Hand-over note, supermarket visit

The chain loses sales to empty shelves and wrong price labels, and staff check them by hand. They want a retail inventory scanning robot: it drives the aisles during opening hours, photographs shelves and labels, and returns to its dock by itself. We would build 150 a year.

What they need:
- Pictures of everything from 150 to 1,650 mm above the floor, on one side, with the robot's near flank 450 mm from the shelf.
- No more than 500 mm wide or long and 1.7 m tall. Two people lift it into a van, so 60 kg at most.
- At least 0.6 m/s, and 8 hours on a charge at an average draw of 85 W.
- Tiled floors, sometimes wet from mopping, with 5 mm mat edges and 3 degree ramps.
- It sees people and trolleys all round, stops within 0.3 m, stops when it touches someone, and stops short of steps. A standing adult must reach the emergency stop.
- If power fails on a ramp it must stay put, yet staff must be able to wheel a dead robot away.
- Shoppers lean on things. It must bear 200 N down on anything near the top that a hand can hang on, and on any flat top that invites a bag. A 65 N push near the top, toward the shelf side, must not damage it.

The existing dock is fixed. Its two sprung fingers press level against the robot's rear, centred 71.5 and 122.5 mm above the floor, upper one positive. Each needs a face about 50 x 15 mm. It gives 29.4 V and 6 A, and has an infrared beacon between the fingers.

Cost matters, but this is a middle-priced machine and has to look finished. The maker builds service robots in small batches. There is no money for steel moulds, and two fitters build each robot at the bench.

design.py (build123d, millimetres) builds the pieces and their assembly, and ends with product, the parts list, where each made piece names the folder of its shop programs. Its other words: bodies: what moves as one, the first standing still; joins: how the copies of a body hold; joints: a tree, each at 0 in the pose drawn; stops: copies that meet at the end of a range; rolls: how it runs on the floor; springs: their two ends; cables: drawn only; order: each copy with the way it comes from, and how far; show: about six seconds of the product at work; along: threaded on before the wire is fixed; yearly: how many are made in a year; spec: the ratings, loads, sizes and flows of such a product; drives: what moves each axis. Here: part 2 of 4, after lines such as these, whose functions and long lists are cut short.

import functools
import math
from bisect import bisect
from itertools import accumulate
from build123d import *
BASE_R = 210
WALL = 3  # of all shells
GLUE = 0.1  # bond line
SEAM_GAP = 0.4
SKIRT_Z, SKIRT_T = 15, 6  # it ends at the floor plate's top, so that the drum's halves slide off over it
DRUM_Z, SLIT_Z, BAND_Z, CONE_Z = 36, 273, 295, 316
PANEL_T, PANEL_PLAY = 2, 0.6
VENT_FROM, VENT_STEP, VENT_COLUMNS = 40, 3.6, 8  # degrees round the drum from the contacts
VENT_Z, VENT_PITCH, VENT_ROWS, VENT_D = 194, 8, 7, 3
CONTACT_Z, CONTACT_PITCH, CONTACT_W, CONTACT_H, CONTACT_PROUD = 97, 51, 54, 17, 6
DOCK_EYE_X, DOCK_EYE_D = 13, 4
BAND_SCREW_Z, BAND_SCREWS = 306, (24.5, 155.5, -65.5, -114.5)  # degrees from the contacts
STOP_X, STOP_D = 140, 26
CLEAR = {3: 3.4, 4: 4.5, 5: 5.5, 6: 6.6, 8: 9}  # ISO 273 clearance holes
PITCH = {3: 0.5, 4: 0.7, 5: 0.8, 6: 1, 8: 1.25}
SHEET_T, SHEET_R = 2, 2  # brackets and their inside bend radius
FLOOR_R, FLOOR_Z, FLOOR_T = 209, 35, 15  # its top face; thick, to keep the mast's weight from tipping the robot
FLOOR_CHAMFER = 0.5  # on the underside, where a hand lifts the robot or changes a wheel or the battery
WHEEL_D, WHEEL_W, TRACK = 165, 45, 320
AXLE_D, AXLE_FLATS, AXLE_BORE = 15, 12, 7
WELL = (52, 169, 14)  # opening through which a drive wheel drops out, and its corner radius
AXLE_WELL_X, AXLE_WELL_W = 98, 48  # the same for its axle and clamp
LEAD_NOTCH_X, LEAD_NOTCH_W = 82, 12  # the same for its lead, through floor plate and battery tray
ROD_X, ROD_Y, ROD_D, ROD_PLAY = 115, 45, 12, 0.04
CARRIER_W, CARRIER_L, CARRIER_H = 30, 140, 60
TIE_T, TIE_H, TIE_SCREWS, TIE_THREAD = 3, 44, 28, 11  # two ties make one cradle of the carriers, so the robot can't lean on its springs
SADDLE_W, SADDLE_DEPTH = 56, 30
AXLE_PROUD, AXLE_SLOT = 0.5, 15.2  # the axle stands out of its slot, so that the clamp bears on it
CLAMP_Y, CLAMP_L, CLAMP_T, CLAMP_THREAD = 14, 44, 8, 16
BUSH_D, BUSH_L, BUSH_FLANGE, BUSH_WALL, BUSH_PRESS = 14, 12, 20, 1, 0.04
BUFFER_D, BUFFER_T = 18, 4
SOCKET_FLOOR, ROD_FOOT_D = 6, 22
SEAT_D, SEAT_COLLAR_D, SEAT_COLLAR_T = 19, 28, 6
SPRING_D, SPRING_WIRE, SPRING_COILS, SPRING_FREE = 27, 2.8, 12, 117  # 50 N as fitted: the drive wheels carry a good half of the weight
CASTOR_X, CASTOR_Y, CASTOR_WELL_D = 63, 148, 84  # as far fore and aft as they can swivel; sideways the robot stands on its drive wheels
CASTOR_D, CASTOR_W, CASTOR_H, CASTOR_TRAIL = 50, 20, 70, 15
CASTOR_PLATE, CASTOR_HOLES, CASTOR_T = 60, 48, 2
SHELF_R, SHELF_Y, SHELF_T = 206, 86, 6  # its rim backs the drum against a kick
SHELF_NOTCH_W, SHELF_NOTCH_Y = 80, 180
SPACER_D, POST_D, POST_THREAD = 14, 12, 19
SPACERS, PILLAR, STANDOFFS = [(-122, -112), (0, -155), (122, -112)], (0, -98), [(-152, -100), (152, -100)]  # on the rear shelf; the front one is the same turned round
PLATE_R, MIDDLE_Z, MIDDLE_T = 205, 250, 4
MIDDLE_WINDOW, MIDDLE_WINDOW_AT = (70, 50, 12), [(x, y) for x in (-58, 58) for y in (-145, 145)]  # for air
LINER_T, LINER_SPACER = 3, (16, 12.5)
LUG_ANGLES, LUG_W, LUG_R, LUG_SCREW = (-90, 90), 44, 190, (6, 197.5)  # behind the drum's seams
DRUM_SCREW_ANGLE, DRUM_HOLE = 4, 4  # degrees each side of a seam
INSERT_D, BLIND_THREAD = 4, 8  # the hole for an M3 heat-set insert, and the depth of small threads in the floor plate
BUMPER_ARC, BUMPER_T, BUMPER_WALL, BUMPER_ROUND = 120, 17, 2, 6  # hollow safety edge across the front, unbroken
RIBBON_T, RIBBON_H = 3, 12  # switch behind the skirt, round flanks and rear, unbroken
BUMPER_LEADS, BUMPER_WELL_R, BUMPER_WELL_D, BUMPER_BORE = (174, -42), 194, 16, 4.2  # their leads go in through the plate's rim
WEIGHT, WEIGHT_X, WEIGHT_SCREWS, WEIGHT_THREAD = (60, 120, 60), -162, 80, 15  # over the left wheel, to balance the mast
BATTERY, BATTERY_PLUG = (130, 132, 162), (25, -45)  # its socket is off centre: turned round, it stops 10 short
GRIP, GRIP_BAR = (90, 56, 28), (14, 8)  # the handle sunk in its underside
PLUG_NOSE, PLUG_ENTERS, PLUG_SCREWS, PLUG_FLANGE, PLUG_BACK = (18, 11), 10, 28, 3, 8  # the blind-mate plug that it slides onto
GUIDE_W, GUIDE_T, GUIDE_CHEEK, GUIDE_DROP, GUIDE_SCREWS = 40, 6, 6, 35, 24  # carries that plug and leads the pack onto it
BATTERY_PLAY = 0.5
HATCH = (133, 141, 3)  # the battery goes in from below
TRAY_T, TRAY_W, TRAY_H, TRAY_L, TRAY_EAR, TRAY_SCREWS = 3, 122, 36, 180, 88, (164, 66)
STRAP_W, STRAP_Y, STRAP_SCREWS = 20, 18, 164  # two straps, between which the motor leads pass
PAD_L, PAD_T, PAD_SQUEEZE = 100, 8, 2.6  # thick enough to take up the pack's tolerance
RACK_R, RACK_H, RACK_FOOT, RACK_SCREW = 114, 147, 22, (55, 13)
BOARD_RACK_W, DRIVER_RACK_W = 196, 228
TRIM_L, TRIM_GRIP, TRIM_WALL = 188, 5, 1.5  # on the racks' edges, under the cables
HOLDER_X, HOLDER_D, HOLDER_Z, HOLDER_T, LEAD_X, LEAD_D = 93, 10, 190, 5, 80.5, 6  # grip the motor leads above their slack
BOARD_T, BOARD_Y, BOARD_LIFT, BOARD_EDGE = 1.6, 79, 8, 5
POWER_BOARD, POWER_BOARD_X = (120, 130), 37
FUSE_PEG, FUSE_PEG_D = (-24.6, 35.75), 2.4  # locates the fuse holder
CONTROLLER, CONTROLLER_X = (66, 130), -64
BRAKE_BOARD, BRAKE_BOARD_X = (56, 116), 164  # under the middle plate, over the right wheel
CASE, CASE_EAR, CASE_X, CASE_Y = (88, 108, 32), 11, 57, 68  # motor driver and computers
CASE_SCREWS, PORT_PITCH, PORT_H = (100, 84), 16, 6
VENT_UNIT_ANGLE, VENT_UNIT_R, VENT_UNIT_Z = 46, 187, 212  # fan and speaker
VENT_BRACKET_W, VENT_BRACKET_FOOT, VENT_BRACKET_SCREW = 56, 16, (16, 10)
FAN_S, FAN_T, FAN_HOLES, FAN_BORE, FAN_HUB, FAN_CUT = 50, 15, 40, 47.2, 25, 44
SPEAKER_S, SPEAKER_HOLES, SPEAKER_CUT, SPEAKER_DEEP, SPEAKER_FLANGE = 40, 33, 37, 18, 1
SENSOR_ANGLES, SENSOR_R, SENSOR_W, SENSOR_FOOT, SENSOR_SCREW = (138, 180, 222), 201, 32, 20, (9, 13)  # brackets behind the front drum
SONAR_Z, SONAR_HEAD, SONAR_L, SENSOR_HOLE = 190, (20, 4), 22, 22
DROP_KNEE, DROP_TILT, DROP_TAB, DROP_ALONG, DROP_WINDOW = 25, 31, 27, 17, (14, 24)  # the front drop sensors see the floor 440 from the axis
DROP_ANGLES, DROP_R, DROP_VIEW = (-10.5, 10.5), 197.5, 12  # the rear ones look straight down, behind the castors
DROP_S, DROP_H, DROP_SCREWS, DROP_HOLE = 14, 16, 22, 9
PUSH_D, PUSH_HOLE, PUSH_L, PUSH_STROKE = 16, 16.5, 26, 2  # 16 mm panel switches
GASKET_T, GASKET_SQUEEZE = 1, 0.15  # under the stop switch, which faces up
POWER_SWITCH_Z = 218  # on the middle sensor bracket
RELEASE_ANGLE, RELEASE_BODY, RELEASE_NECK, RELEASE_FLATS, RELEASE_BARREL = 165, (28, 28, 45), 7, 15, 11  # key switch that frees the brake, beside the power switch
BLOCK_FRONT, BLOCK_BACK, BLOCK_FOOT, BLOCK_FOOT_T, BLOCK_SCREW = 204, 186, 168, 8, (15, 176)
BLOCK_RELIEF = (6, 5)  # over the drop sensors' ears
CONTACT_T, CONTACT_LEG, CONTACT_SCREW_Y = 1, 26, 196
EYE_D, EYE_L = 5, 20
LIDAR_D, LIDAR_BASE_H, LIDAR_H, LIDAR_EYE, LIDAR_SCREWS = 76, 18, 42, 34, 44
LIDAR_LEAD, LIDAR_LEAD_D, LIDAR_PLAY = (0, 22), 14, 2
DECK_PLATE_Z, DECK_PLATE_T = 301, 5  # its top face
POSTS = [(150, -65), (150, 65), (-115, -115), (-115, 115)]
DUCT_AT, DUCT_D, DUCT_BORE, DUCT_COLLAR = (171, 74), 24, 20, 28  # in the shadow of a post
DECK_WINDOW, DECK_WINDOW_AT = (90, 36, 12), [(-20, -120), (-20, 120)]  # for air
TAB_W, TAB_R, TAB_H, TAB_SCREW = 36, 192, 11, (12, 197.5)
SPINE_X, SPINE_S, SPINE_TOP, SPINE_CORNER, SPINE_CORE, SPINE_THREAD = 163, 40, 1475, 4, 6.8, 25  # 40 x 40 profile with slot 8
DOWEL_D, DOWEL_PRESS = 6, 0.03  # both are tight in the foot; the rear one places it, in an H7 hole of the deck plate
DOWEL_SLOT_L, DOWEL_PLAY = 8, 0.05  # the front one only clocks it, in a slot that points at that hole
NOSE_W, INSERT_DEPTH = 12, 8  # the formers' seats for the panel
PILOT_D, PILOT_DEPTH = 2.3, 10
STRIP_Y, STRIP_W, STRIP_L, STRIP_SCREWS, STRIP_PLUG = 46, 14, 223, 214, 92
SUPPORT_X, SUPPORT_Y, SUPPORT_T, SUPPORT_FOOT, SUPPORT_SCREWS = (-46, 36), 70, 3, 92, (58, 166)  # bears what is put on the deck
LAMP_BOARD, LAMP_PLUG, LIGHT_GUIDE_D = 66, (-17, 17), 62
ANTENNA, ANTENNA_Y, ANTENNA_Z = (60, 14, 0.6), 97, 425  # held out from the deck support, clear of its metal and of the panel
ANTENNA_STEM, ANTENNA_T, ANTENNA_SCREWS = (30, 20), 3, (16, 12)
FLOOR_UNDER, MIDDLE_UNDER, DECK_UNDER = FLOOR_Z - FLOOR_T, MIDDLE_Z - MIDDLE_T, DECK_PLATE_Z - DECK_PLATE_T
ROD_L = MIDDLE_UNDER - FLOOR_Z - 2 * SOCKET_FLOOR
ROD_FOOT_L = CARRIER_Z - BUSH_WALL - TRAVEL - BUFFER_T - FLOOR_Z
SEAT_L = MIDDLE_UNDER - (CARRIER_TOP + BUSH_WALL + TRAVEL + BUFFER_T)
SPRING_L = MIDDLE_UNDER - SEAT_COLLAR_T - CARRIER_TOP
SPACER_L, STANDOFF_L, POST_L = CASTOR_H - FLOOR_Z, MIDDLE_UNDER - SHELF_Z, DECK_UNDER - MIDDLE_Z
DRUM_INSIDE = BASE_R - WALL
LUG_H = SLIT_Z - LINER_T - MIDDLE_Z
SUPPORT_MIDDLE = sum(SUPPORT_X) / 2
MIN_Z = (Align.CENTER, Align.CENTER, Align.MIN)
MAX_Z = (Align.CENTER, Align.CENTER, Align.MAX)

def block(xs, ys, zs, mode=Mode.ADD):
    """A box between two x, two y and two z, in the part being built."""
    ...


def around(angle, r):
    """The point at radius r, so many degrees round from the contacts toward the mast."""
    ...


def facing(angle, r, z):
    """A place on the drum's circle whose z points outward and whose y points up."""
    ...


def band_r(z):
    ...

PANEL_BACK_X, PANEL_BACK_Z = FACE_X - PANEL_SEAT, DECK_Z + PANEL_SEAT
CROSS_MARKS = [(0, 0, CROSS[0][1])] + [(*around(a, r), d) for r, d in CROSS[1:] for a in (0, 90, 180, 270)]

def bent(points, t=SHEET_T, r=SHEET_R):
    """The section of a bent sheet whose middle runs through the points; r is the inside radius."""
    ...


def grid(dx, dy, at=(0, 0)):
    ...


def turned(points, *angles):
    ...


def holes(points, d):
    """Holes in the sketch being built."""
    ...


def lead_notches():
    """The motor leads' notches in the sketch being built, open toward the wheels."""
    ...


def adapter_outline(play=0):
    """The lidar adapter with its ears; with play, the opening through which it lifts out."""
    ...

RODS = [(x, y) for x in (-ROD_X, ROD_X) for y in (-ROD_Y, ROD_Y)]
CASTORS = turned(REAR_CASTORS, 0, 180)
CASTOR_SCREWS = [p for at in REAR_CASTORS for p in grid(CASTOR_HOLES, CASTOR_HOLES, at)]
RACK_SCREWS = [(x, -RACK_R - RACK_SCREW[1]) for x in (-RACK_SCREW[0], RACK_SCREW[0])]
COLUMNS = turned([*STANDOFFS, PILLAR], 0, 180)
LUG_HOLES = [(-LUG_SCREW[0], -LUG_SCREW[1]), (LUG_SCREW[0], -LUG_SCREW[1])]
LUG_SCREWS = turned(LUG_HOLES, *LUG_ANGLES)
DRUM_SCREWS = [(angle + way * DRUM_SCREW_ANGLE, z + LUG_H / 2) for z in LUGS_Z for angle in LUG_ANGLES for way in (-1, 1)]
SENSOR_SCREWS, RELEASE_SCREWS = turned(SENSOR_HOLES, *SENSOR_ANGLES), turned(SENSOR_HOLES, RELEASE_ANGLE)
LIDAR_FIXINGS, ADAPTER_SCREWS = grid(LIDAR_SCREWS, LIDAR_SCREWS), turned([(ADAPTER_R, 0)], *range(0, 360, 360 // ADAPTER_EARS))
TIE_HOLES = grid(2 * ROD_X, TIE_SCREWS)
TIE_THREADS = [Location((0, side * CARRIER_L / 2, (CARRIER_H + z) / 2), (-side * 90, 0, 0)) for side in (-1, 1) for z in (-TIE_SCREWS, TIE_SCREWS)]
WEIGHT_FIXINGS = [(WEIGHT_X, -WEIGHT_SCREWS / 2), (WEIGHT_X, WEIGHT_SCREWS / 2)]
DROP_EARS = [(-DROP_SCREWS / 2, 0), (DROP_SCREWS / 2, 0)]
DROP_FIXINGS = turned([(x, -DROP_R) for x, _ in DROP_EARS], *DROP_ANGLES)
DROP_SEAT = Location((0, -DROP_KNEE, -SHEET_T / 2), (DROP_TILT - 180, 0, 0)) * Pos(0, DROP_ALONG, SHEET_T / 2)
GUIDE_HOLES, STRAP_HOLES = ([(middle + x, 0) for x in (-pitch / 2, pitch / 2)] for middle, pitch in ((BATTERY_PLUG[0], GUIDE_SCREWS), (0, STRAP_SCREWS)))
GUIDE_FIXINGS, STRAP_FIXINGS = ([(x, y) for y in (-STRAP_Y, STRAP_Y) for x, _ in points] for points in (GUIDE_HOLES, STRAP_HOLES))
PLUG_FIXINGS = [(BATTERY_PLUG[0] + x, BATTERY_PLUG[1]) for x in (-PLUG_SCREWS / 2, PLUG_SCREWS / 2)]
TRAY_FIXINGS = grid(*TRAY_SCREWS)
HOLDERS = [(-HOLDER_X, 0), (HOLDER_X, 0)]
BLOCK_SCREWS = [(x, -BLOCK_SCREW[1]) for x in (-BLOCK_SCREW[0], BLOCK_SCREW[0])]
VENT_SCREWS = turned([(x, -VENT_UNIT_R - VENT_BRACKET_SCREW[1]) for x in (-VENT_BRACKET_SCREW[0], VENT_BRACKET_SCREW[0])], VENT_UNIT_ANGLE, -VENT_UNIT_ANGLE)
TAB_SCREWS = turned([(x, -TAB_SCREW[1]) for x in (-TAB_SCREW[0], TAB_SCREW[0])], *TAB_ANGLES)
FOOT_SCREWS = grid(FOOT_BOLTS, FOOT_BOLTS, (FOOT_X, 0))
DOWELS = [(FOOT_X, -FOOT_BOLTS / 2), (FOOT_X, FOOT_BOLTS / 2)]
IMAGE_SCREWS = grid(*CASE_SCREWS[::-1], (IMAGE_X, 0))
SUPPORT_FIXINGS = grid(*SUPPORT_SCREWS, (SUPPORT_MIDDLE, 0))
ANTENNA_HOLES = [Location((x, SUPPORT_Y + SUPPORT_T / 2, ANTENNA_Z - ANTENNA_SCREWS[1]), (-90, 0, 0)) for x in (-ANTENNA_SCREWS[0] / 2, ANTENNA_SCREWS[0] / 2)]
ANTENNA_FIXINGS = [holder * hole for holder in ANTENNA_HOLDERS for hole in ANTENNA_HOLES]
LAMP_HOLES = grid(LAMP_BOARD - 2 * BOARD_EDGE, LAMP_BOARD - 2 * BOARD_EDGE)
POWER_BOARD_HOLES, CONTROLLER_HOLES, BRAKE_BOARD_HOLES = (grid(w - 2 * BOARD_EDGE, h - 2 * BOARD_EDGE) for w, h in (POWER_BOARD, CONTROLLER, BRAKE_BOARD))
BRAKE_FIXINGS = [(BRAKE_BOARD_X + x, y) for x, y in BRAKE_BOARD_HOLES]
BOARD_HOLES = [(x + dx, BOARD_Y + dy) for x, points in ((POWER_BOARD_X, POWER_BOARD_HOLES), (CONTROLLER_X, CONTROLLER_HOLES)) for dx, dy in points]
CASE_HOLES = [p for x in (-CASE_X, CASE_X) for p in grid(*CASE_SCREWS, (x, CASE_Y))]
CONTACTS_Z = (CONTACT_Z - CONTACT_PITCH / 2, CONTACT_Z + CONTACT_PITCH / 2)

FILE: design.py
VENTS = [(side * (VENT_FROM + VENT_STEP * i), VENT_Z + VENT_PITCH * j) for side in (-1, 1) for i in range(VENT_COLUMNS) for j in range(VENT_ROWS)]
CONTACT_WINDOW = (CONTACT_W + 1.2, CONTACT_H + 2)
HALF_ARC = 179.8  # of the drum's halves, which leaves a seam at each flank
SKIRT_ARC = 2 * HALF_ARC - BUMPER_ARC


def sector(inner, outer, start, arc):
    """Part of a ring, from start degrees round from the contacts."""
    with BuildSketch() as face:
        with BuildLine():
            inside, outside = CenterArc((0, 0), inner, start - 90, arc), CenterArc((0, 0), outer, start - 90, arc)
            Line(inside @ 0, outside @ 0)
            Line(inside @ 1, outside @ 1)
        make_face()
    return face.face()


# ---------------------------------------------------------------- frame of the base
def blind_thread(d, depth):
    """A tapped hole down from each of the places in use, drilled three pitches deeper."""
    Cylinder(d / 2, depth, align=MAX_Z, mode=Mode.SUBTRACT)
    Cylinder((d - PITCH[d]) / 2, depth + 3 * PITCH[d], align=MAX_Z, mode=Mode.SUBTRACT)


def floor_outline():
    with BuildSketch() as outline:
        Circle(FLOOR_R)
        with GridLocations(TRACK, 0, 2, 1):
            RectangleRounded(*WELL, mode=Mode.SUBTRACT)
        with GridLocations(TRACK / 2 + AXLE_WELL_X, 0, 2, 1):
            RectangleRounded(TRACK / 2 - AXLE_WELL_X, AXLE_WELL_W, 4, mode=Mode.SUBTRACT)
        lead_notches()
        fillet(outline.vertices().filter_by(lambda v: abs(abs(v.X) - AXLE_WELL_X) < 0.01 and abs(v.Y) < LEAD_NOTCH_W), 3)
        RectangleRounded(*HATCH, mode=Mode.SUBTRACT)
        holes(CASTORS, CASTOR_WELL_D)
        holes([around(a, DROP_R) for a in DROP_ANGLES], DROP_VIEW)
        holes([around(a, BUMPER_WELL_R) for a in BUMPER_LEADS], BUMPER_WELL_D)
        holes(RODS + turned([*SPACERS, PILLAR], 0, 180), CLEAR[6])
        holes(STRAP_FIXINGS + TRAY_FIXINGS + BLOCK_SCREWS, 5)
    return outline.face()


def open_edges(face):
    """A face's rim and openings, without its screw holes."""
    return [edge for wire in face.wires() if wire.bounding_box().size.X > CLEAR[8] for edge in wire.edges()]


def make_floor_plate():
    with BuildPart() as plate:
        extrude(floor_outline(), FLOOR_T, dir=(0, 0, 1))
        chamfer(open_edges(plate.faces().sort_by(Axis.Z)[0]), FLOOR_CHAMFER)
        for d, points in ((3, DROP_FIXINGS), (4, LUG_SCREWS)):
            with Locations(*((x, y, FLOOR_T) for x, y in points)):
                blind_thread(d, BLIND_THREAD)
        with Locations(*(facing(angle, FLOOR_R, FLOOR_T / 2) for angle in BUMPER_LEADS)):
            Hole(BUMPER_BORE / 2, FLOOR_R - BUMPER_WELL_R)
    return plate.part


def make_shelf():
    with BuildPart() as shelf:
        with BuildSketch() as outline:
            Circle(SHELF_R)
            with Locations((0, -SHELF_Y)):
                Rectangle(2 * SHELF_R, SHELF_R, align=(Align.CENTER, Align.MAX), mode=Mode.INTERSECT)
            with Locations((0, -SHELF_NOTCH_Y)):
                Rectangle(SHELF_NOTCH_W, SHELF_R, align=(Align.CENTER, Align.MAX), mode=Mode.SUBTRACT)
            fillet(outline.vertices(), 4)
            holes([around(BUMPER_LEADS[1], BUMPER_WELL_R)], DROP_HOLE)  # for the rear bumper switch's lead
            holes([*STANDOFFS, PILLAR], CLEAR[6])
            holes(CASTOR_SCREWS + SPACERS, 6)
            holes(RACK_SCREWS, 5)
        extrude(amount=SHELF_T)
    return shelf.part


def make_middle_plate():
    with BuildPart() as plate:
        with BuildSketch():
            Circle(PLATE_R)
            with Locations(*MIDDLE_WINDOW_AT):
                RectangleRounded(*MIDDLE_WINDOW, mode=Mode.SUBTRACT)
            holes([DUCT_AT], DUCT_D + 0.5)
            holes([LIDAR_LEAD], LIDAR_LEAD_D)
            holes(LIDAR_FIXINGS, CLEAR[6])  # room for the heads of the lidar's screws
            holes(ADAPTER_SCREWS, 3)
            holes(RODS + COLUMNS + POSTS + WEIGHT_FIXINGS, CLEAR[6])
            holes(SENSOR_SCREWS + RELEASE_SCREWS + HOLDERS, CLEAR[3])
            holes(BRAKE_FIXINGS, STANDOFF_D)
            holes(VENT_SCREWS + LUG_SCREWS, 4)
        extrude(amount=MIDDLE_T)
    return plate.part


def make_lidar_adapter():
    with BuildPart() as adapter:
        with BuildSketch():
            add(adapter_outline())
            holes([LIDAR_LEAD], LIDAR_LEAD_D)
            holes(LIDAR_FIXINGS + ADAPTER_SCREWS, CLEAR[3])
        extrude(amount=SHEET_T)
    return adapter.part


def make_counterweight():
    with BuildPart() as weight:
        Box(*WEIGHT, align=MAX_Z)
        with GridLocations(0, WEIGHT_SCREWS, 1, 2):
            blind_thread(6, WEIGHT_THREAD)
    return weight.part


def make_liner():
    with BuildPart() as liner:
        with BuildSketch():
            Circle(DRUM_INSIDE - SEAM_GAP)
            add(adapter_outline(LIDAR_PLAY), mode=Mode.SUBTRACT)
            holes([DUCT_AT], DUCT_D + 0.5)
            holes(POSTS, POST_D + 1)
            holes(LUG_SCREWS, CLEAR[4])
        extrude(amount=LINER_T)
    return liner.part


def deck_outline():
    with BuildSketch() as outline:
        Circle(PLATE_R)
        with Locations(*DECK_WINDOW_AT):
            RectangleRounded(*DECK_WINDOW, mode=Mode.SUBTRACT)
        holes([DUCT_AT], DUCT_D + 0.5)
        add(adapter_outline(LIDAR_PLAY), mode=Mode.SUBTRACT)  # the lidar is unscrewed and lifts out here
        holes([*FOOT_SCREWS, (SPINE_X, 0)], CLEAR[8])
        holes(POSTS, CLEAR[6])
        holes(TAB_SCREWS + IMAGE_SCREWS + SUPPORT_FIXINGS, 4)
    return outline.face()


def dowel_slot():
    with BuildSketch() as slot:
        with Locations(DOWELS[1]):
            SlotOverall(DOWEL_SLOT_L, DOWEL_D + DOWEL_PLAY, rotation=90)
    return slot.face()


def make_deck_plate():
    with BuildPart() as plate:
        extrude(deck_outline(), DECK_PLATE_T, dir=(0, 0, 1))
        with Locations(DOWELS[0]):
            Hole(DOWEL_D / 2)  # H7
        extrude(dowel_slot(), DECK_PLATE_T, dir=(0, 0, 1), mode=Mode.SUBTRACT)
    return plate.part


def column(d, length):
    """A round bar with an M6 thread in each end."""
    with BuildPart() as bar:
        Cylinder(d / 2, length, align=MIN_Z)
        chamfer(bar.edges().filter_by(GeomType.CIRCLE), 0.5)
        for end in (Location((0, 0, 0), (180, 0, 0)), Pos(0, 0, length)):
            with Locations(end):
                Cylinder(3, POST_THREAD, align=MAX_Z, mode=Mode.SUBTRACT)
                Cylinder(2.5, POST_THREAD + 4, align=MAX_Z, mode=Mode.SUBTRACT)
    return bar.part


def make_standoff():
    return column(POST_D, STANDOFF_L)


def make_slit_post():
    return column(POST_D, POST_L)


def make_spacer():
    with BuildPart() as spacer:
        Cylinder(SPACER_D / 2, SPACER_L, align=MIN_Z)
        chamfer(spacer.edges().filter_by(GeomType.CIRCLE), 0.5)
        Hole(CLEAR[6] / 2)
    return spacer.part


def make_cable_duct():
    with BuildPart() as duct:
        with Locations((0, 0, -MIDDLE_T - 1)):
            Cylinder(DUCT_D / 2, DECK_PLATE_Z - MIDDLE_UNDER + 3, align=MIN_Z)
        Cylinder(DUCT_COLLAR / 2, SLIT_Z - LINER_T - MIDDLE_Z, align=MIN_Z)
        Hole(DUCT_BORE / 2)
        fillet(duct.edges().group_by(Axis.Z)[0] + duct.edges().group_by(Axis.Z)[-1], 0.7)
    return duct.part


# ---------------------------------------------------------------- suspension
def make_guide_rod():
    return column(ROD_D - ROD_PLAY, ROD_L)


def end_block(steps):
    """A turned socket for a guide rod's end, which stands on z = 0; steps are (diameter, length)."""
    with BuildPart() as socket:
        for d, length in steps:
            Cylinder(d / 2, length, align=MIN_Z)
        chamfer(socket.edges().group_by(Axis.Z)[0] + socket.edges().group_by(Axis.Z)[-1], 0.5)
        with Locations((0, 0, SOCKET_FLOOR)):
            Cylinder(ROD_D / 2, ROD_L, align=MIN_Z, mode=Mode.SUBTRACT)  # H7
        chamfer(socket.edges().group_by(Axis.Z)[-1].sort_by(SortBy.RADIUS)[0], 0.4)
        Hole(CLEAR[6] / 2)
    return socket.part


def make_rod_foot():
    return end_block([(ROD_FOOT_D, ROD_FOOT_L)])


def make_spring_seat():
    return end_block([(SEAT_COLLAR_D, SEAT_COLLAR_T), (SEAT_D, SEAT_L)])


def tube(outer, bore, length, z=0):
    with BuildPart() as part:
        with BuildSketch(Plane.XY.offset(z)):
            Circle(outer / 2)
            Circle(bore / 2, mode=Mode.SUBTRACT)
        extrude(amount=length)
    return part.part


def make_liner_spacer():
    return tube(*LINER_SPACER, LUG_H)


def make_buffer():
    return tube(BUFFER_D, ROD_D + 0.4, BUFFER_T)


def make_spring():
    return tube(SPRING_D, SPRING_D - 2 * SPRING_WIRE, SPRING_L)


def make_carrier():
    with BuildPart() as carrier:
        Box(CARRIER_W, CARRIER_L, CARRIER_H, align=MIN_Z)
        with Locations((0, 0, CARRIER_H)):
            Box(CARRIER_W, SADDLE_W, SADDLE_DEPTH, align=MAX_Z, mode=Mode.SUBTRACT)
        Box(CARRIER_W, AXLE_SLOT, AXLE_FLATS - AXLE_PROUD, align=MIN_Z, mode=Mode.SUBTRACT)
        with GridLocations(0, 2 * ROD_Y, 1, 2):
            Hole(BUSH_D / 2)  # H7
        chamfer(carrier.edges().filter_by(GeomType.CIRCLE), 0.5)
        with GridLocations(0, 2 * CLAMP_Y, 1, 2):
            Cylinder(3, CLAMP_THREAD, align=MIN_Z, mode=Mode.SUBTRACT)
            Cylinder(2.5, CLAMP_THREAD + 4, align=MIN_Z, mode=Mode.SUBTRACT)
        with Locations(*TIE_THREADS):
            blind_thread(5, TIE_THREAD)
    return carrier.part


def make_cradle_tie():
    with BuildPart() as tie:
        with BuildSketch():
            RectangleRounded(2 * ROD_X + CARRIER_W, TIE_H, 4)
            holes(TIE_HOLES, CLEAR[5])
        extrude(amount=TIE_T)
    return tie.part


def make_axle_clamp():
    with BuildPart() as clamp:
        with BuildSketch():
            RectangleRounded(CARRIER_W, CLAMP_L, 4)
            holes([(0, -CLAMP_Y), (0, CLAMP_Y)], CLEAR[6])
        extrude(amount=CLAMP_T)
    return clamp.part


def make_bush():
    with BuildPart() as bush:
        Cylinder((BUSH_D + BUSH_PRESS) / 2, BUSH_L - BUSH_WALL, align=MAX_Z)
        chamfer(bush.edges().sort_by(Axis.Z)[0], 0.3)
        Cylinder(BUSH_FLANGE / 2, BUSH_WALL, align=MIN_Z)
        Hole(ROD_D / 2)
    return bush.part


# ---------------------------------------------------------------- hub motor: z along the axle, outward
HUB_RIM_D, HUB_CAN_D, HUB_GAP_D, HUB_STACK, HUB_HALF = 140, 132, 124, 18, 21
HUB_SLOTS, HUB_MAGNETS, HUB_ROOT_D = 27, 30, 92
BEARING_D, BEARING_SPLIT, BEARING_W, BEARING_Z = 32, 22, 9, 9  # 6002-2RS
AXLE_END = ROD_X - CARRIER_W / 2 - TRACK / 2


def make_hub_stator():
    with BuildPart() as stator:
        with BuildSketch():
            Circle(HUB_GAP_D / 2)
            with PolarLocations(HUB_ROOT_D / 2, HUB_SLOTS):
                Rectangle(HUB_GAP_D, 5, align=(Align.MIN, Align.CENTER), mode=Mode.SUBTRACT)
            Circle(HUB_ROOT_D / 2 - 7, mode=Mode.SUBTRACT)
        extrude(amount=HUB_STACK / 2, both=True)
        Cylinder(HUB_ROOT_D / 2 - 6, 4)
        Cylinder(AXLE_D / 2 + 2.5, 2 * BEARING_Z)
        with Locations((0, 0, AXLE_END)):
            Cylinder(AXLE_D / 2, BEARING_Z + BEARING_W - AXLE_END, align=MIN_Z)
            Cylinder(AXLE_BORE / 2, -AXLE_END - 3, align=MIN_Z, mode=Mode.SUBTRACT)
            with GridLocations(0, AXLE_FLATS + AXLE_D, 1, 2):
                Box(AXLE_D, AXLE_D, CARRIER_W, align=MIN_Z, mode=Mode.SUBTRACT)
    return stator.part


def make_hub_winding():
    with BuildPart() as winding:
        add(tube(HUB_GAP_D - 4, HUB_ROOT_D, 6, HUB_STACK / 2))
        fillet(winding.edges().group_by(Axis.Z)[-1], 3)
    return winding.part


def make_hub_encoder():
    return tube(70, 36, BOARD_T, 2)


def make_hub_inner_ring():
    return tube(BEARING_SPLIT, AXLE_D, BEARING_W, BEARING_Z)


def make_hub_outer_ring():
    return tube(BEARING_D, BEARING_SPLIT + 0.2, BEARING_W, BEARING_Z)


def make_hub_magnets():
    with BuildPart() as magnets:
        add(tube(HUB_CAN_D, HUB_GAP_D + 1, HUB_STACK, -HUB_STACK / 2))
        with PolarLocations(HUB_GAP_D / 2, HUB_MAGNETS):
            Box(5, 1.5, HUB_STACK, mode=Mode.SUBTRACT)
    return magnets.part


def hub_side(d, bore):
    """An end shield with its bearing seat."""
    seat = BEARING_Z + BEARING_W
    with BuildPart() as shield:
        add(tube(d, BEARING_D - 4, HUB_HALF - seat, seat))
        add(tube(BEARING_D + 8, BEARING_D, BEARING_W, BEARING_Z))
        add(tube(BEARING_D, bore, 2, HUB_HALF - 2))
    return shield.part


def make_hub_rotor():
    with BuildPart() as rotor:
        add(hub_side(HUB_CAN_D, 1))
        add(tube(HUB_RIM_D, HUB_CAN_D, 2 * HUB_HALF, -HUB_HALF))
    return rotor.part


def make_hub_cover():
    return hub_side(HUB_CAN_D, AXLE_D + 0.4)


def make_hub_tyre():
    with BuildPart() as tyre:
        add(tube(WHEEL_D, HUB_RIM_D, WHEEL_W, -WHEEL_W / 2))
        fillet(tyre.edges().filter_by(GeomType.CIRCLE).group_by(SortBy.RADIUS)[-1], 8)
        for z in (-8, 6):
            add(tube(WHEEL_D + 2, WHEEL_D - 3, 2, z), mode=Mode.SUBTRACT)
    return tyre.part


# ---------------------------------------------------------------- castor: the plate's top is z = 0, the wheel trails at -x
CASTOR_RACE_D, CASTOR_RACE_H, CASTOR_HUB, CASTOR_AXLE = 40, 8, 25, 6
CASTOR_AXLE_AT = Location((-CASTOR_TRAIL, 0, CASTOR_D / 2 - CASTOR_H), (90, 0, 0))


def make_castor_plate():
    with BuildPart() as plate:
        with BuildSketch():
            RectangleRounded(CASTOR_PLATE, CASTOR_PLATE, 5)
            holes(grid(CASTOR_HOLES, CASTOR_HOLES), 6.2)
        extrude(amount=-CASTOR_T)
        with Locations((0, 0, -CASTOR_T)):  # upper race and king pin
            Cone(CASTOR_RACE_D / 2 - 2, CASTOR_RACE_D / 2 - 5, CASTOR_RACE_H / 2 - 0.1, align=MAX_Z)
            Cylinder(4, CASTOR_RACE_H + CASTOR_T + 0.1, align=MAX_Z)
        with Locations((0, 0, -2 * CASTOR_T - CASTOR_RACE_H - 0.1)):
            Cone(4, 6, 2, align=MAX_Z)
    return plate.part


def make_castor_fork():
    top = -CASTOR_T - CASTOR_RACE_H
    y, z = (CASTOR_HUB + CASTOR_T) / 2, top - CASTOR_T / 2
    with BuildPart() as fork:
        extrude(Plane.YZ * bent([(-y, -CASTOR_H), (-y, z), (y, z), (y, -CASTOR_H)], CASTOR_T, 3), CASTOR_D, both=True)
        with BuildSketch(Plane.XZ):
            with Locations((-CASTOR_TRAIL, CASTOR_D / 2 - CASTOR_H)):
                Circle(8)
            Polygon((-CASTOR_RACE_D / 2, top), (-CASTOR_TRAIL - 8, CASTOR_D / 2 - CASTOR_H), (4 - CASTOR_TRAIL, CASTOR_D / 2 - CASTOR_H - 6), (CASTOR_RACE_D / 2, top - CASTOR_RACE_H), (CASTOR_RACE_D / 2, top), align=None)
        extrude(amount=CASTOR_D, both=True, mode=Mode.INTERSECT)
        with Locations((0, 0, top)):  # lower race
            Cone(CASTOR_RACE_D / 2, CASTOR_RACE_D / 2 - 2, CASTOR_RACE_H / 2, align=MIN_Z)
            Cylinder(4.1, 3 * CASTOR_RACE_H, mode=Mode.SUBTRACT)
        with Locations(CASTOR_AXLE_AT):
            Cylinder(CASTOR_AXLE / 2, CASTOR_HUB + 2 * CASTOR_T + 6)
    return fork.part


def make_castor_wheel():
    with BuildPart() as wheel:
        with Locations(CASTOR_AXLE_AT):
            Cylinder(CASTOR_D / 2, CASTOR_W)
            fillet(wheel.edges().filter_by(GeomType.CIRCLE), 3)
            Cylinder(7.5, CASTOR_HUB - 0.4)
            Cylinder(CASTOR_AXLE / 2 + 0.1, CASTOR_HUB, mode=Mode.SUBTRACT)
    return wheel.part


# ---------------------------------------------------------------- drum and skirt
DRUM_HOLES = [(angle, z) for angle, z in DRUM_SCREWS if abs(angle) < HALF_ARC / 2]


def drum_half():
    with BuildPart() as drum:
        extrude(Pos(0, 0, DRUM_Z) * sector(DRUM_INSIDE, BASE_R, -HALF_ARC / 2, HALF_ARC), SLIT_Z - DRUM_Z, dir=(0, 0, 1))
        with Locations(*(facing(angle, BASE_R, z) for angle, z in DRUM_HOLES)):
            Cylinder(DRUM_HOLE / 2, 3 * WALL, mode=Mode.SUBTRACT)
    return drum.part


def make_rear_drum():
    with BuildPart() as drum:
        add(drum_half())
        with Locations(*(facing(angle, BASE_R, z) for angle, z in VENTS)):
            Cylinder(VENT_D / 2, 3 * WALL, mode=Mode.SUBTRACT)
        with Locations(*(facing(math.degrees(x / BASE_R), BASE_R, CONTACT_Z) for x in (-DOCK_EYE_X, DOCK_EYE_X))):
            Cylinder(DOCK_EYE_D / 2, 3 * WALL, mode=Mode.SUBTRACT)
        with Locations(*(facing(0, BASE_R, z) for z in CONTACTS_Z)):
            Box(*CONTACT_WINDOW, 6 * WALL, mode=Mode.SUBTRACT)
    return drum.part


FRONT_HOLES = [*((angle - 180, SONAR_Z) for angle in SENSOR_ANGLES), (0, POWER_SWITCH_Z), (RELEASE_ANGLE - 180, POWER_SWITCH_Z)]
DROP_WINDOW_Z = SONAR_Z + DROP_SEAT.position.Y - (BASE_R - WALL / 2 - SENSOR_R - DROP_SEAT.position.Z) * math.tan(math.radians(DROP_TILT))


def make_front_drum():
    """Sensors, power switch and brake release stay on the frame and look out through it, so it comes off without a lead."""
    with BuildPart() as drum:
        add(drum_half())
        with Locations(*(facing(angle, BASE_R, z) for angle, z in FRONT_HOLES)):
            Cylinder(SENSOR_HOLE / 2, 3 * WALL, mode=Mode.SUBTRACT)
        with BuildSketch(*(Plane(facing(angle - 180, BASE_R, DROP_WINDOW_Z)) for angle in SENSOR_ANGLES)):
            SlotOverall(DROP_WINDOW[1], DROP_WINDOW[0], rotation=90)
        extrude(amount=2 * WALL, both=True, mode=Mode.SUBTRACT)
    return drum.part


def make_skirt():
    with BuildPart() as skirt:
        extrude(Pos(0, 0, SKIRT_Z) * sector(FLOOR_R + RIBBON_T, FLOOR_R + RIBBON_T + SKIRT_T, -SKIRT_ARC / 2, SKIRT_ARC), FLOOR_Z - SKIRT_Z, dir=(0, 0, 1))
    return skirt.part


def make_ribbon_switch():
    with BuildPart() as switch:
        extrude(sector(FLOOR_R, FLOOR_R + RIBBON_T, -SKIRT_ARC / 2, SKIRT_ARC), RIBBON_H / 2, both=True)
    return switch.part

def make_bumper_switch():
    """It switches in the first 2 mm of a push anywhere along it, and gives 11 mm more."""
    with BuildPart() as switch:
        with BuildSketch(Plane.XZ.rotated((0, 0, 90 - BUMPER_ARC / 2))) as section:
            with Locations((FLOOR_R, 0)):
                Rectangle(BUMPER_T, FLOOR_T, align=(Align.MIN, Align.CENTER))
            fillet(section.vertices().group_by(Axis.X)[-1], BUMPER_ROUND)
            offset(amount=-BUMPER_WALL, mode=Mode.SUBTRACT)
        revolve(axis=Axis.Z, revolution_arc=BUMPER_ARC)
    return switch.part


def make_drum_lug():
    """Screwed to the frame behind a seam of the drum; it takes a screw from each half."""
    with BuildPart() as lug:
        with BuildSketch() as outline:
            Circle(DRUM_INSIDE - GLUE)
            with Locations((0, -LUG_R)):
                Rectangle(LUG_W, LUG_W, align=(Align.CENTER, Align.MAX), mode=Mode.INTERSECT)
            fillet(outline.vertices(), 2)
            holes(LUG_HOLES, CLEAR[4])
        extrude(amount=LUG_H)
        with Locations(*(facing(way * DRUM_SCREW_ANGLE, DRUM_INSIDE, LUG_H / 2) for way in (-1, 1))):
            Cylinder(INSERT_D / 2, INSERT_DEPTH, align=MAX_Z, mode=Mode.SUBTRACT)
    return lug.part


def make_cone_tab():
    with BuildPart() as tab:
        with Locations((0, 0, DECK_PLATE_Z)):
            Cone(band_r(DECK_PLATE_Z) - WALL - 0.1, band_r(DECK_PLATE_Z + TAB_H) - WALL - 0.1, TAB_H, align=MIN_Z, rotation=(0, 0, 90))
        block((-TAB_W / 2, TAB_W / 2), (-BASE_R, -TAB_R), (DECK_PLATE_Z, DECK_PLATE_Z + TAB_H), Mode.INTERSECT)
        chamfer(tab.edges().group_by(Axis.Z)[-1].filter_by(GeomType.CIRCLE), 1)
        with Locations(*((x, -TAB_SCREW[1], DECK_PLATE_Z) for x in (-TAB_SCREW[0], TAB_SCREW[0]))):
            Cylinder(CLEAR[4] / 2, TAB_H, align=MIN_Z, mode=Mode.SUBTRACT)
        with Locations(facing(0, DRUM_INSIDE, BAND_SCREW_Z)):
            Cylinder(INSERT_D / 2, 11, align=MAX_Z, mode=Mode.SUBTRACT)
    return tab.part


# ---------------------------------------------------------------- charging contacts
PAD_HALF, PAD_FRONT = CONTACT_W / 2 - CONTACT_T, BASE_R + CONTACT_PROUD - CONTACT_T
CONTACT_FIXINGS = [Location((side * PAD_HALF, -CONTACT_SCREW_Y, z), (0, side * 90, 0)) for side, z in ((-1, CONTACTS_Z[0]), (1, CONTACTS_Z[1]), (1, CONTACTS_Z[0]), (-1, CONTACTS_Z[1]))]
EYES = [Location((x, -BLOCK_FRONT - 1, CONTACT_Z), (90, 0, 0)) for x in (-DOCK_EYE_X, DOCK_EYE_X)]


def make_contact_block():
    pad = CONTACT_H / 2 + 0.5
    with BuildPart() as part:
        block((-PAD_HALF, PAD_HALF), (-BLOCK_FRONT, -BLOCK_BACK), (FLOOR_Z, CONTACTS_Z[1] + pad))
        block((-PAD_HALF, PAD_HALF), (-BLOCK_BACK, -BLOCK_FOOT), (FLOOR_Z, FLOOR_Z + BLOCK_FOOT_T))
        fillet(part.edges().filter_by(Axis.X).sort_by_distance((0, -BLOCK_BACK, FLOOR_Z + BLOCK_FOOT_T))[0], 3)
        for z in CONTACTS_Z:
            block((-PAD_HALF, PAD_HALF), (-PAD_FRONT, -BLOCK_FRONT), (z - pad, z + pad))
            block((-PAD_HALF + 13, PAD_HALF - 13), (-PAD_FRONT + 3, -BLOCK_BACK), (z - pad + 2, z + pad - 2), Mode.SUBTRACT)
        for low, high in ((FLOOR_Z + BLOCK_FOOT_T + 4, CONTACTS_Z[0] - pad - 1), (CONTACTS_Z[0] + pad + 1, CONTACT_Z - EYE_D), (CONTACT_Z + EYE_D, CONTACTS_Z[1] - pad - 1)):
            block((-PAD_HALF + 3, PAD_HALF - 3), (-BLOCK_FRONT, -BLOCK_BACK), (low, high), Mode.SUBTRACT)
        for side in (-1, 1):
            block((side * (PAD_HALF - BLOCK_RELIEF[0]), side * PAD_HALF), (-BLOCK_FRONT, -BLOCK_BACK), (FLOOR_Z, FLOOR_Z + BLOCK_RELIEF[1]), Mode.SUBTRACT)
        chamfer(part.edges().filter_by(Axis.Z).group_by(Axis.Y)[0], CONTACT_T)
        with Locations(*CONTACT_FIXINGS):
            Cylinder(INSERT_D / 2, 10, align=MAX_Z, mode=Mode.SUBTRACT)
        with Locations(*EYES):
            Cylinder(EYE_D / 2 + 0.1, EYE_L, align=MAX_Z, mode=Mode.SUBTRACT)
        with Locations(*((x, y, FLOOR_Z) for x, y in BLOCK_SCREWS)):
            Cylinder(CLEAR[5] / 2, BLOCK_FOOT_T, align=MIN_Z, mode=Mode.SUBTRACT)
    return part.part


def make_contact():
    x, y = PAD_HALF + CONTACT_T / 2, -PAD_FRONT - CONTACT_T / 2
    with BuildPart() as contact:
        extrude(bent([(-x, y + CONTACT_LEG), (-x, y), (x, y), (x, y + CONTACT_LEG)], CONTACT_T, CONTACT_T), CONTACT_H / 2, both=True)
        with Locations(Location((0, -CONTACT_SCREW_Y, 0), (0, 90, 0))):
            Hole(CLEAR[3] / 2)
    return contact.part


TERMINAL_T, TERMINAL_L, TERMINAL_D = 0.8, 18, 5


def make_ring_terminal():
    with BuildPart() as terminal:
        with BuildSketch():
            Circle(3.2)
            Rectangle(TERMINAL_L / 2, 4, align=(Align.MIN, Align.CENTER))
            Circle(1.6, mode=Mode.SUBTRACT)
        extrude(amount=TERMINAL_T)
        with Locations(Location((TERMINAL_L, 0, TERMINAL_D / 2), (0, 90, 0))):
            Cylinder(TERMINAL_D / 2, TERMINAL_L - 7, align=MAX_Z)
    return terminal.part


def make_dock_eye():
    with BuildPart() as eye:
        Cylinder(EYE_D / 2, EYE_L, align=MAX_Z)
        fillet(eye.edges().sort_by(Axis.Z)[-1], 1)
    return eye.part


# ---------------------------------------------------------------- battery
def make_battery():
    with BuildPart() as battery:
        Box(*BATTERY, align=MIN_Z)
        fillet(battery.edges(), 4)
        with Locations((*BATTERY_PLUG, BATTERY[2])):  # blind-mate socket
            Box(*PLUG_NOSE, PLUG_ENTERS + 1, align=MAX_Z, mode=Mode.SUBTRACT)
        chamfer(battery.faces().sort_by(Axis.Z)[-1].inner_wires()[0].edges(), 1.5)
        Box(*GRIP, align=MIN_Z, mode=Mode.SUBTRACT)
        Box(GRIP[0], *GRIP_BAR, align=MIN_Z)
    return battery.part


def make_battery_tray():
    """Shuts the hatch from below and presses the battery up against the straps' pads."""
    y = BATTERY[1] / 2 + BATTERY_PLAY + TRAY_T / 2
    with BuildPart() as tray:
        extrude(Plane.YZ * bent([(-y, TRAY_H), (-y, TRAY_T / 2), (y, TRAY_T / 2), (y, TRAY_H)], TRAY_T, TRAY_T), TRAY_W / 2, both=True)
        with BuildSketch():
            RectangleRounded(TRAY_L, TRAY_EAR, 6)
            lead_notches()
            holes(TRAY_FIXINGS, CLEAR[5])
        extrude(amount=TRAY_T)
    return tray.part


STRAP_UNDER = BATTERY[2] - FLOOR_T + PAD_T - PAD_SQUEEZE
GUIDE_TOP = STRAP_UNDER + SHEET_T + GUIDE_T


def make_battery_strap():
    x, top, foot = BATTERY[0] / 2 + BATTERY_PLAY + SHEET_T / 2, STRAP_UNDER + SHEET_T / 2, SHEET_T / 2
    with BuildPart() as strap:
        extrude(Plane.XZ * bent([(-TRAY_L / 2, foot), (-x, foot), (-x, top), (x, top), (x, foot), (TRAY_L / 2, foot)]), STRAP_W / 2, both=True)
        with Locations(*STRAP_HOLES):
            Hole(CLEAR[5] / 2)
        with Locations(*((x, y, top) for x, y in GUIDE_HOLES)):
            Hole(1.5, SHEET_T)
    return strap.part


def make_battery_guide():
    """Straddles the straps. Their legs lead the pack one way, these cheeks the other."""
    inside, low, seat = BATTERY[1] / 2 + BATTERY_PLAY, STRAP_UNDER - GUIDE_DROP, STRAP_Y + STRAP_W / 2 + 0.2
    with BuildPart() as guide:
        with BuildSketch(Plane.YZ.offset(BATTERY_PLUG[0])) as section:
            Polygon((0, STRAP_UNDER + SHEET_T), (seat, STRAP_UNDER + SHEET_T), (seat, STRAP_UNDER), (inside, STRAP_UNDER), (inside, low + 15),
                    (inside + GUIDE_CHEEK - 1.5, low), (inside + GUIDE_CHEEK, low), (inside + GUIDE_CHEEK, GUIDE_TOP), (0, GUIDE_TOP), align=None)
            fillet(section.vertices().sort_by_distance((inside, STRAP_UNDER, 0))[0], 3)
            mirror(about=Plane.YZ)
        extrude(amount=GUIDE_W / 2, both=True)
        with Locations((*BATTERY_PLUG, GUIDE_TOP)):
            Box(PLUG_NOSE[0] + 2, PLUG_NOSE[1] + 2, GUIDE_T + SHEET_T, align=MAX_Z, mode=Mode.SUBTRACT)
        for d, points in ((CLEAR[3], GUIDE_FIXINGS), (PILOT_D, PLUG_FIXINGS)):
            with Locations(*((x, y, GUIDE_TOP) for x, y in points)):
                Hole(d / 2, GUIDE_T + SHEET_T)
    return guide.part


def make_battery_plug():
    """z = 0 is the underside of its flange, in which the nose floats by 1 mm each way."""
    with BuildPart() as plug:
        Box(*PLUG_NOSE, FLOOR_T + GUIDE_TOP - BATTERY[2] + PLUG_ENTERS, align=MAX_Z)
        chamfer(plug.edges().group_by(Axis.Z)[0], 1.5)
        with BuildSketch():
            RectangleRounded(PLUG_SCREWS + 8, PLUG_NOSE[1] + 6, 3)
            holes([(-PLUG_SCREWS / 2, 0), (PLUG_SCREWS / 2, 0)], CLEAR[3])
        extrude(amount=PLUG_FLANGE)
        Box(*PLUG_NOSE, PLUG_BACK, align=MIN_Z)
    return plug.part


def make_battery_pad():
    with BuildPart() as pad:
        with BuildSketch():
            RectangleRounded(PAD_L, STRAP_W - 4, 3)
        extrude(amount=PAD_T)
    return pad.part


# ---------------------------------------------------------------- racks and brackets: z = 0 is the face that carries, y is up
STANDOFF_D = 4.2  # M3 clinch standoff and its hole
CLINCH_NUT, CLINCH_SHANK = {3: (4.2, 6.3, 1.5), 4: (5.4, 7.9, 2)}, 0.9  # hole, across, high


def rack(width, points, d):
    with BuildPart() as part:
        extrude(Plane.YZ * bent([(RACK_H, -SHEET_T / 2), (SHEET_T / 2, -SHEET_T / 2), (SHEET_T / 2, RACK_FOOT)]), width / 2, both=True)
        fillet(part.edges().filter_by(Axis.Z).group_by(Axis.Y)[-1], 4)
        with Locations(*points):
            Hole(d / 2, SHEET_T)
        with Locations(*(Location((x, 0, RACK_SCREW[1]), (90, 0, 0)) for x, _ in RACK_SCREWS)):
            Hole(CLEAR[5] / 2, SHEET_T)
        with Locations(*(Location((x, 0, -y - RACK_R), (90, 0, 0)) for x, y in CASTOR_SCREWS if y > -CASTOR_Y)):  # over the tips of the castors' screws
            Hole(CLEAR[6] / 2, SHEET_T)
    return part.part


def make_board_rack():
    return rack(BOARD_RACK_W, BOARD_HOLES, STANDOFF_D)


def make_driver_rack():
    return rack(DRIVER_RACK_W, CASE_HOLES, CLINCH_NUT[4][0])


def make_edge_trim():
    """Its slot's floor is y = 0; its lips are drawn 0.1 into the sheet."""
    with BuildPart() as trim:
        block((-TRIM_L / 2, TRIM_L / 2), (-TRIM_GRIP, TRIM_WALL), (-SHEET_T - TRIM_WALL, TRIM_WALL))
        fillet(trim.edges().filter_by(Axis.X).group_by(Axis.Y)[-1], TRIM_WALL)
        block((-TRIM_L / 2, TRIM_L / 2), (-TRIM_GRIP, 0), (0.1 - SHEET_T, -0.1), Mode.SUBTRACT)
    return trim.part


def make_lead_holder():
    """Hangs under the middle plate; a motor lead snaps into its eye."""
    eye = LEAD_X - HOLDER_X
    with BuildPart() as holder:
        with BuildSketch():
            SlotCenterPoint((eye / 2, 0), (eye, 0), HOLDER_D)
            holes([(eye, 0)], LEAD_D)
            with Locations((eye, 0)):
                Rectangle(HOLDER_D, 0.8 * LEAD_D, align=(Align.MAX, Align.CENTER), mode=Mode.SUBTRACT)
        extrude(amount=HOLDER_T)
        Cylinder(HOLDER_D / 2, MIDDLE_UNDER - HOLDER_Z, align=MIN_Z)
        with Locations((0, 0, MIDDLE_UNDER - HOLDER_Z)):
            Cylinder(INSERT_D / 2, INSERT_DEPTH, align=MAX_Z, mode=Mode.SUBTRACT)
    return holder.part


def vent_bracket(opening, pitch, thread):
    top = MIDDLE_UNDER - VENT_UNIT_Z
    with BuildPart() as part:
        extrude(Plane.YZ * bent([(-VENT_BRACKET_W / 2, -SHEET_T / 2), (top - SHEET_T / 2, -SHEET_T / 2), (top - SHEET_T / 2, VENT_BRACKET_FOOT)]), VENT_BRACKET_W / 2, both=True)
        fillet(part.edges().filter_by(Axis.Z).group_by(Axis.Y)[0], 4)
        Hole(opening / 2, SHEET_T)
        with GridLocations(pitch, pitch, 2, 2):
            Hole(CLINCH_NUT[thread][0] / 2, SHEET_T)
        with Locations(*(Location((x, top, VENT_BRACKET_SCREW[1]), (-90, 0, 0)) for x in (-VENT_BRACKET_SCREW[0], VENT_BRACKET_SCREW[0]))):
            Hole(CLEAR[4] / 2, SHEET_T)
    return part.part


def make_fan_bracket():
    return vent_bracket(FAN_CUT, FAN_HOLES, 4)


def make_speaker_bracket():
    return vent_bracket(SPEAKER_CUT, SPEAKER_HOLES, 3)


def make_sensor_bracket():
    """Hangs from the middle plate with a sonar and, on its slanting tab, a drop sensor; the middle one has the power switch too."""
    top, tilt = MIDDLE_UNDER - SONAR_Z - SHEET_T / 2, math.radians(DROP_TILT)
    end = (-DROP_KNEE - DROP_TAB * math.cos(tilt), -SHEET_T / 2 - DROP_TAB * math.sin(tilt))
    with BuildPart() as part:
        extrude(Plane.YZ * bent([(top, -SENSOR_FOOT), (top, -SHEET_T / 2), (-DROP_KNEE, -SHEET_T / 2), end]), SENSOR_W / 2, both=True)
        with Locations((0, 0), (0, POWER_SWITCH_Z - SONAR_Z)):
            Hole(PUSH_HOLE / 2, SHEET_T)
        with Locations(*(Location((x, top, -SENSOR_SCREW[1]), (90, 0, 0)) for x in (-SENSOR_SCREW[0], SENSOR_SCREW[0]))):
            Hole(1.5, SHEET_T)
        with Locations(DROP_SEAT):
            Hole(DROP_VIEW / 2, SHEET_T)
            with Locations(*DROP_EARS):
                Hole(1.5, SHEET_T)
    return part.part


def flatted(d, flats):
    """A round with two flats, in the sketch being built."""
    Circle(d / 2)
    Rectangle(flats, d, mode=Mode.INTERSECT)


def make_release_bracket():
    """Hangs from the middle plate. The flats of its hole keep the brake release from turning with the key."""
    top = MIDDLE_UNDER - POWER_SWITCH_Z - SHEET_T / 2
    with BuildPart() as part:
        extrude(Plane.YZ * bent([(top, -SENSOR_FOOT), (top, -SHEET_T / 2), (-RELEASE_BODY[1] / 2, -SHEET_T / 2)]), SENSOR_W / 2, both=True)
        fillet(part.edges().filter_by(Axis.Z).group_by(Axis.Y)[0], 4)
        with BuildSketch():
            flatted(PUSH_HOLE, RELEASE_FLATS + PUSH_HOLE - PUSH_D)
        extrude(amount=-SHEET_T, mode=Mode.SUBTRACT)
        with Locations(*(Location((x, top, -SENSOR_SCREW[1]), (90, 0, 0)) for x in (-SENSOR_SCREW[0], SENSOR_SCREW[0]))):
            Hole(1.5, SHEET_T)
    return part.part


SUPPORT_TOP = PANEL_BACK_Z - PANEL_T


def make_deck_support():
    """A bridge over the image computer. Light guide and pad lie on it, the lamp board hangs under it, and its legs carry the antennas."""
    low, high = DECK_PLATE_Z + SUPPORT_T / 2, SUPPORT_TOP - SUPPORT_T / 2
    side = [(SUPPORT_Y, high), (SUPPORT_Y, low), (SUPPORT_FOOT, low)]
    with BuildPart() as part:
        extrude(Plane.YZ.offset(SUPPORT_X[0]) * bent([*((-y, z) for y, z in side[::-1]), *side], SUPPORT_T, SUPPORT_T), SUPPORT_X[1] - SUPPORT_X[0], dir=(1, 0, 0))
        for x, y, d in [*((x, y, d + 1) for x, y, d in CROSS_MARKS), *((x, y, STANDOFF_D) for x, y in LAMP_HOLES)]:
            with Locations((x, y, SUPPORT_TOP)):
                Hole(d / 2, SUPPORT_T)
        with Locations(*((x, y, DECK_PLATE_Z + SUPPORT_T) for x, y in SUPPORT_FIXINGS)):
            Hole(CLEAR[4] / 2, SUPPORT_T)
        with Locations(*ANTENNA_FIXINGS):
            Hole(CLINCH_NUT[3][0] / 2, SUPPORT_T)
    return part.part


def make_antenna_holder():
    """Screwed to a leg of the deck support; the antenna is stuck under its bar."""
    leg, half = SUPPORT_Y + SUPPORT_T / 2, ANTENNA_STEM[0] / 2
    with BuildPart() as holder:
        block((-half, half), (leg, ANTENNA_Y), (ANTENNA_Z, ANTENNA_Z + ANTENNA_T))
        block((-half, half), (leg, leg + ANTENNA_T), (ANTENNA_Z - ANTENNA_STEM[1], ANTENNA_Z))
        fillet(holder.edges().filter_by(Axis.X).sort_by_distance((0, leg + ANTENNA_T, ANTENNA_Z))[0], ANTENNA_T)
        with BuildSketch(Plane.XY.offset(ANTENNA_Z)):
            with Locations((0, ANTENNA_Y)):
                RectangleRounded(ANTENNA[0] + 2, ANTENNA[1] + 2, 1)
        extrude(amount=ANTENNA_T)
        with Locations(*ANTENNA_HOLES):
            Hole(CLEAR[3] / 2, ANTENNA_T)
    return holder.part


def make_deck_pad():
    with BuildPart() as pad:
        with BuildSketch():
            with Locations((SUPPORT_MIDDLE, 0)):
                RectangleRounded(SUPPORT_X[1] - SUPPORT_X[0], 2 * (SUPPORT_Y - 2 * SUPPORT_T), 4)
            holes([(0, 0)], LIGHT_GUIDE_D + 2)
        extrude(amount=PANEL_T)
    return pad.part


# ---------------------------------------------------------------- boards
def bare_board(size, points, pegs=()):
    with BuildPart() as board:
        with BuildSketch():
            RectangleRounded(*size, 2)
            holes(points, 3.2)
            for at, d in pegs:
                holes([at], d)
        extrude(amount=BOARD_T)
    return board.part


STRIP_HOLES = [(-STRIP_SCREWS / 2, 0), (STRIP_SCREWS / 2, 0)]


def make_power_board():
    return bare_board(POWER_BOARD, POWER_BOARD_HOLES, [(FUSE_PEG, FUSE_PEG_D)])


def make_controller():
    return bare_board(CONTROLLER, CONTROLLER_HOLES)


def make_brake_board():
    return bare_board(BRAKE_BOARD, BRAKE_BOARD_HOLES)


def make_lamp_board():
    return bare_board((LAMP_BOARD, LAMP_BOARD), LAMP_HOLES)


def make_light_strip():
    return bare_board((STRIP_L, STRIP_W), STRIP_HOLES)


# ---------------------------------------------------------------- bought units
EAR_T = 2


def port(k):
    """The mouth of a cased unit's socket number k, from 0 to 4, in its upper side."""
    return (PORT_PITCH * (k - 2), CASE[1] / 2 + PORT_H, CASE[2] / 2)


def cased_unit(fins, both_sides=False):
    with BuildPart() as unit:
        with BuildSketch():
            RectangleRounded(CASE[0] + 2 * CASE_EAR, CASE[1], 4)
            holes(grid(*CASE_SCREWS), CLEAR[4])
        extrude(amount=EAR_T)
        Box(*CASE, align=MIN_Z)
        with Locations((0, 0, CASE[2])), GridLocations(CASE[0] / fins, 0, fins - 1, 1):
            Box(CASE[0] / fins - 2.5, CASE[1], 6, align=MAX_Z, mode=Mode.SUBTRACT)
        with Locations(*((x, side * (y - PORT_H / 2), z) for x, y, z in map(port, range(5)) for side in ((1, -1) if both_sides else (1,)))):
            Box(13, PORT_H, 11)
    return unit.part


def make_motor_driver():
    return cased_unit(8)


def make_navigation_computer():
    return cased_unit(12)


def make_image_computer():
    return cased_unit(14, both_sides=True)


def make_lidar_base():
    with BuildPart() as base:
        Cylinder(LIDAR_D / 2, LIDAR_BASE_H, align=MIN_Z)
        Cylinder(10, LIDAR_BASE_H + 8, align=MIN_Z)  # motor and bearing
        with GridLocations(LIDAR_SCREWS, LIDAR_SCREWS, 2, 2):
            Cylinder(1.5, 8, align=MIN_Z, mode=Mode.SUBTRACT)
    return base.part


def make_lidar_rotor():
    with BuildPart() as rotor:
        with Locations((0, 0, LIDAR_BASE_H + 0.2)):
            Cylinder(LIDAR_D / 2 - 2, LIDAR_H - LIDAR_BASE_H - 0.2, align=MIN_Z)
            fillet(rotor.edges().sort_by(Axis.Z)[-1], 2)
            Cylinder(10.05, 8, align=MIN_Z, mode=Mode.SUBTRACT)
        with Locations(*(facing(a, LIDAR_D / 2, LIDAR_EYE) for a in (160, 200))):  # laser and receiver
            Cylinder(4.5, 6, align=MAX_Z, mode=Mode.SUBTRACT)
    return rotor.part


def make_fan_frame():
    with BuildPart() as frame:
        with BuildSketch():
            RectangleRounded(FAN_S, FAN_S, 4)
            holes([(0, 0)], FAN_BORE)
            holes(grid(FAN_HOLES, FAN_HOLES), 4.3)
        extrude(amount=FAN_T)
        Cylinder(FAN_HUB / 2, 2.2, align=MIN_Z)
        with PolarLocations(FAN_HUB / 2 - 1, 3, -90):
            Box((FAN_BORE - FAN_HUB) / 2 + 1.5, 4, 2.2, align=(Align.MIN, Align.CENTER, Align.MIN))
    return frame.part


def make_fan_rotor():
    with BuildPart() as rotor:
        with Locations((0, 0, FAN_T / 2 + 1)):
            Cylinder(FAN_HUB / 2, FAN_T - 3)
            with PolarLocations(FAN_HUB / 2 + 4, 7):
                Box(12, 13, 1, rotation=(40, 0, 0))
    return rotor.part


def make_speaker():
    with BuildPart() as speaker:
        with BuildSketch():
            RectangleRounded(SPEAKER_S, SPEAKER_S, 3)
            holes(grid(SPEAKER_HOLES, SPEAKER_HOLES), 3.2)
        extrude(amount=SPEAKER_FLANGE)
        Cone(13, SPEAKER_CUT / 2 - 0.5, 8, align=MAX_Z)
        with Locations((0, 0, -8)):
            Cylinder(15, SPEAKER_DEEP - 8, align=MAX_Z)
        with Locations((0, 0, SPEAKER_FLANGE)):
            Cone(5, 16, 6, align=MAX_Z, mode=Mode.SUBTRACT)
    return speaker.part


def make_sonar():
    """z = 0 is the bracket's face."""
    with BuildPart() as sonar:
        Cylinder(SONAR_HEAD[0] / 2, SONAR_HEAD[1], align=MIN_Z)
        chamfer(sonar.edges().sort_by(Axis.Z)[-1], 1)
        Cylinder(PUSH_D / 2, SONAR_L - 4, align=MAX_Z)
        Box(10, 4.5, SONAR_L, align=MAX_Z)  # JST PH socket
    return sonar.part


def make_drop_sensor():
    with BuildPart() as sensor:
        with BuildSketch():
            SlotCenterToCenter(DROP_SCREWS, 8)
            holes(DROP_EARS, CLEAR[3])
        extrude(amount=EAR_T)
        Box(DROP_S, DROP_S, DROP_H, align=MIN_Z)
        Cylinder(DROP_HOLE / 2 - 1, 2, align=MIN_Z, mode=Mode.SUBTRACT)
    return sensor.part


def make_push_switch():
    """A 16 mm panel switch; z = 0 is the panel's face."""
    with BuildPart() as switch:
        Cylinder(PUSH_D / 2, PUSH_L, align=MAX_Z)
        Cylinder(PUSH_D / 2 + 2, 1, align=MIN_Z)
        with Locations((0, 0, 1)):
            Cylinder(5.1, 8, align=MAX_Z, mode=Mode.SUBTRACT)
    return switch.part


def make_switch_gasket():
    with BuildPart() as gasket:
        with BuildSketch():
            Circle(PUSH_D / 2 + 2)
            Circle(PUSH_D / 2, mode=Mode.SUBTRACT)
        extrude(amount=-GASKET_T)
    return gasket.part


def push_button(d):
    with BuildPart() as button:
        with Locations((0, 0, 1 + PUSH_STROKE)):
            Cylinder(d / 2, 2, align=MIN_Z)
            fillet(button.edges().sort_by(Axis.Z)[-1], 1.5)
            Cylinder(5, 7, align=MAX_Z)
    return button.part


def make_stop_button():
    return push_button(STOP_D)


def make_power_button():
    return push_button(15)


def make_release_switch():
    """A cam switch for a 16 mm hole with two flats; z = 0 is its shoulder, behind the panel."""
    with BuildPart() as switch:
        Box(*RELEASE_BODY, align=MAX_Z)
        fillet(switch.edges().filter_by(Axis.Z), 4)
        with BuildSketch():
            flatted(PUSH_D, RELEASE_FLATS)
            Circle(RELEASE_BARREL / 2 + 0.05, mode=Mode.SUBTRACT)
        extrude(amount=RELEASE_NECK)
    return switch.part
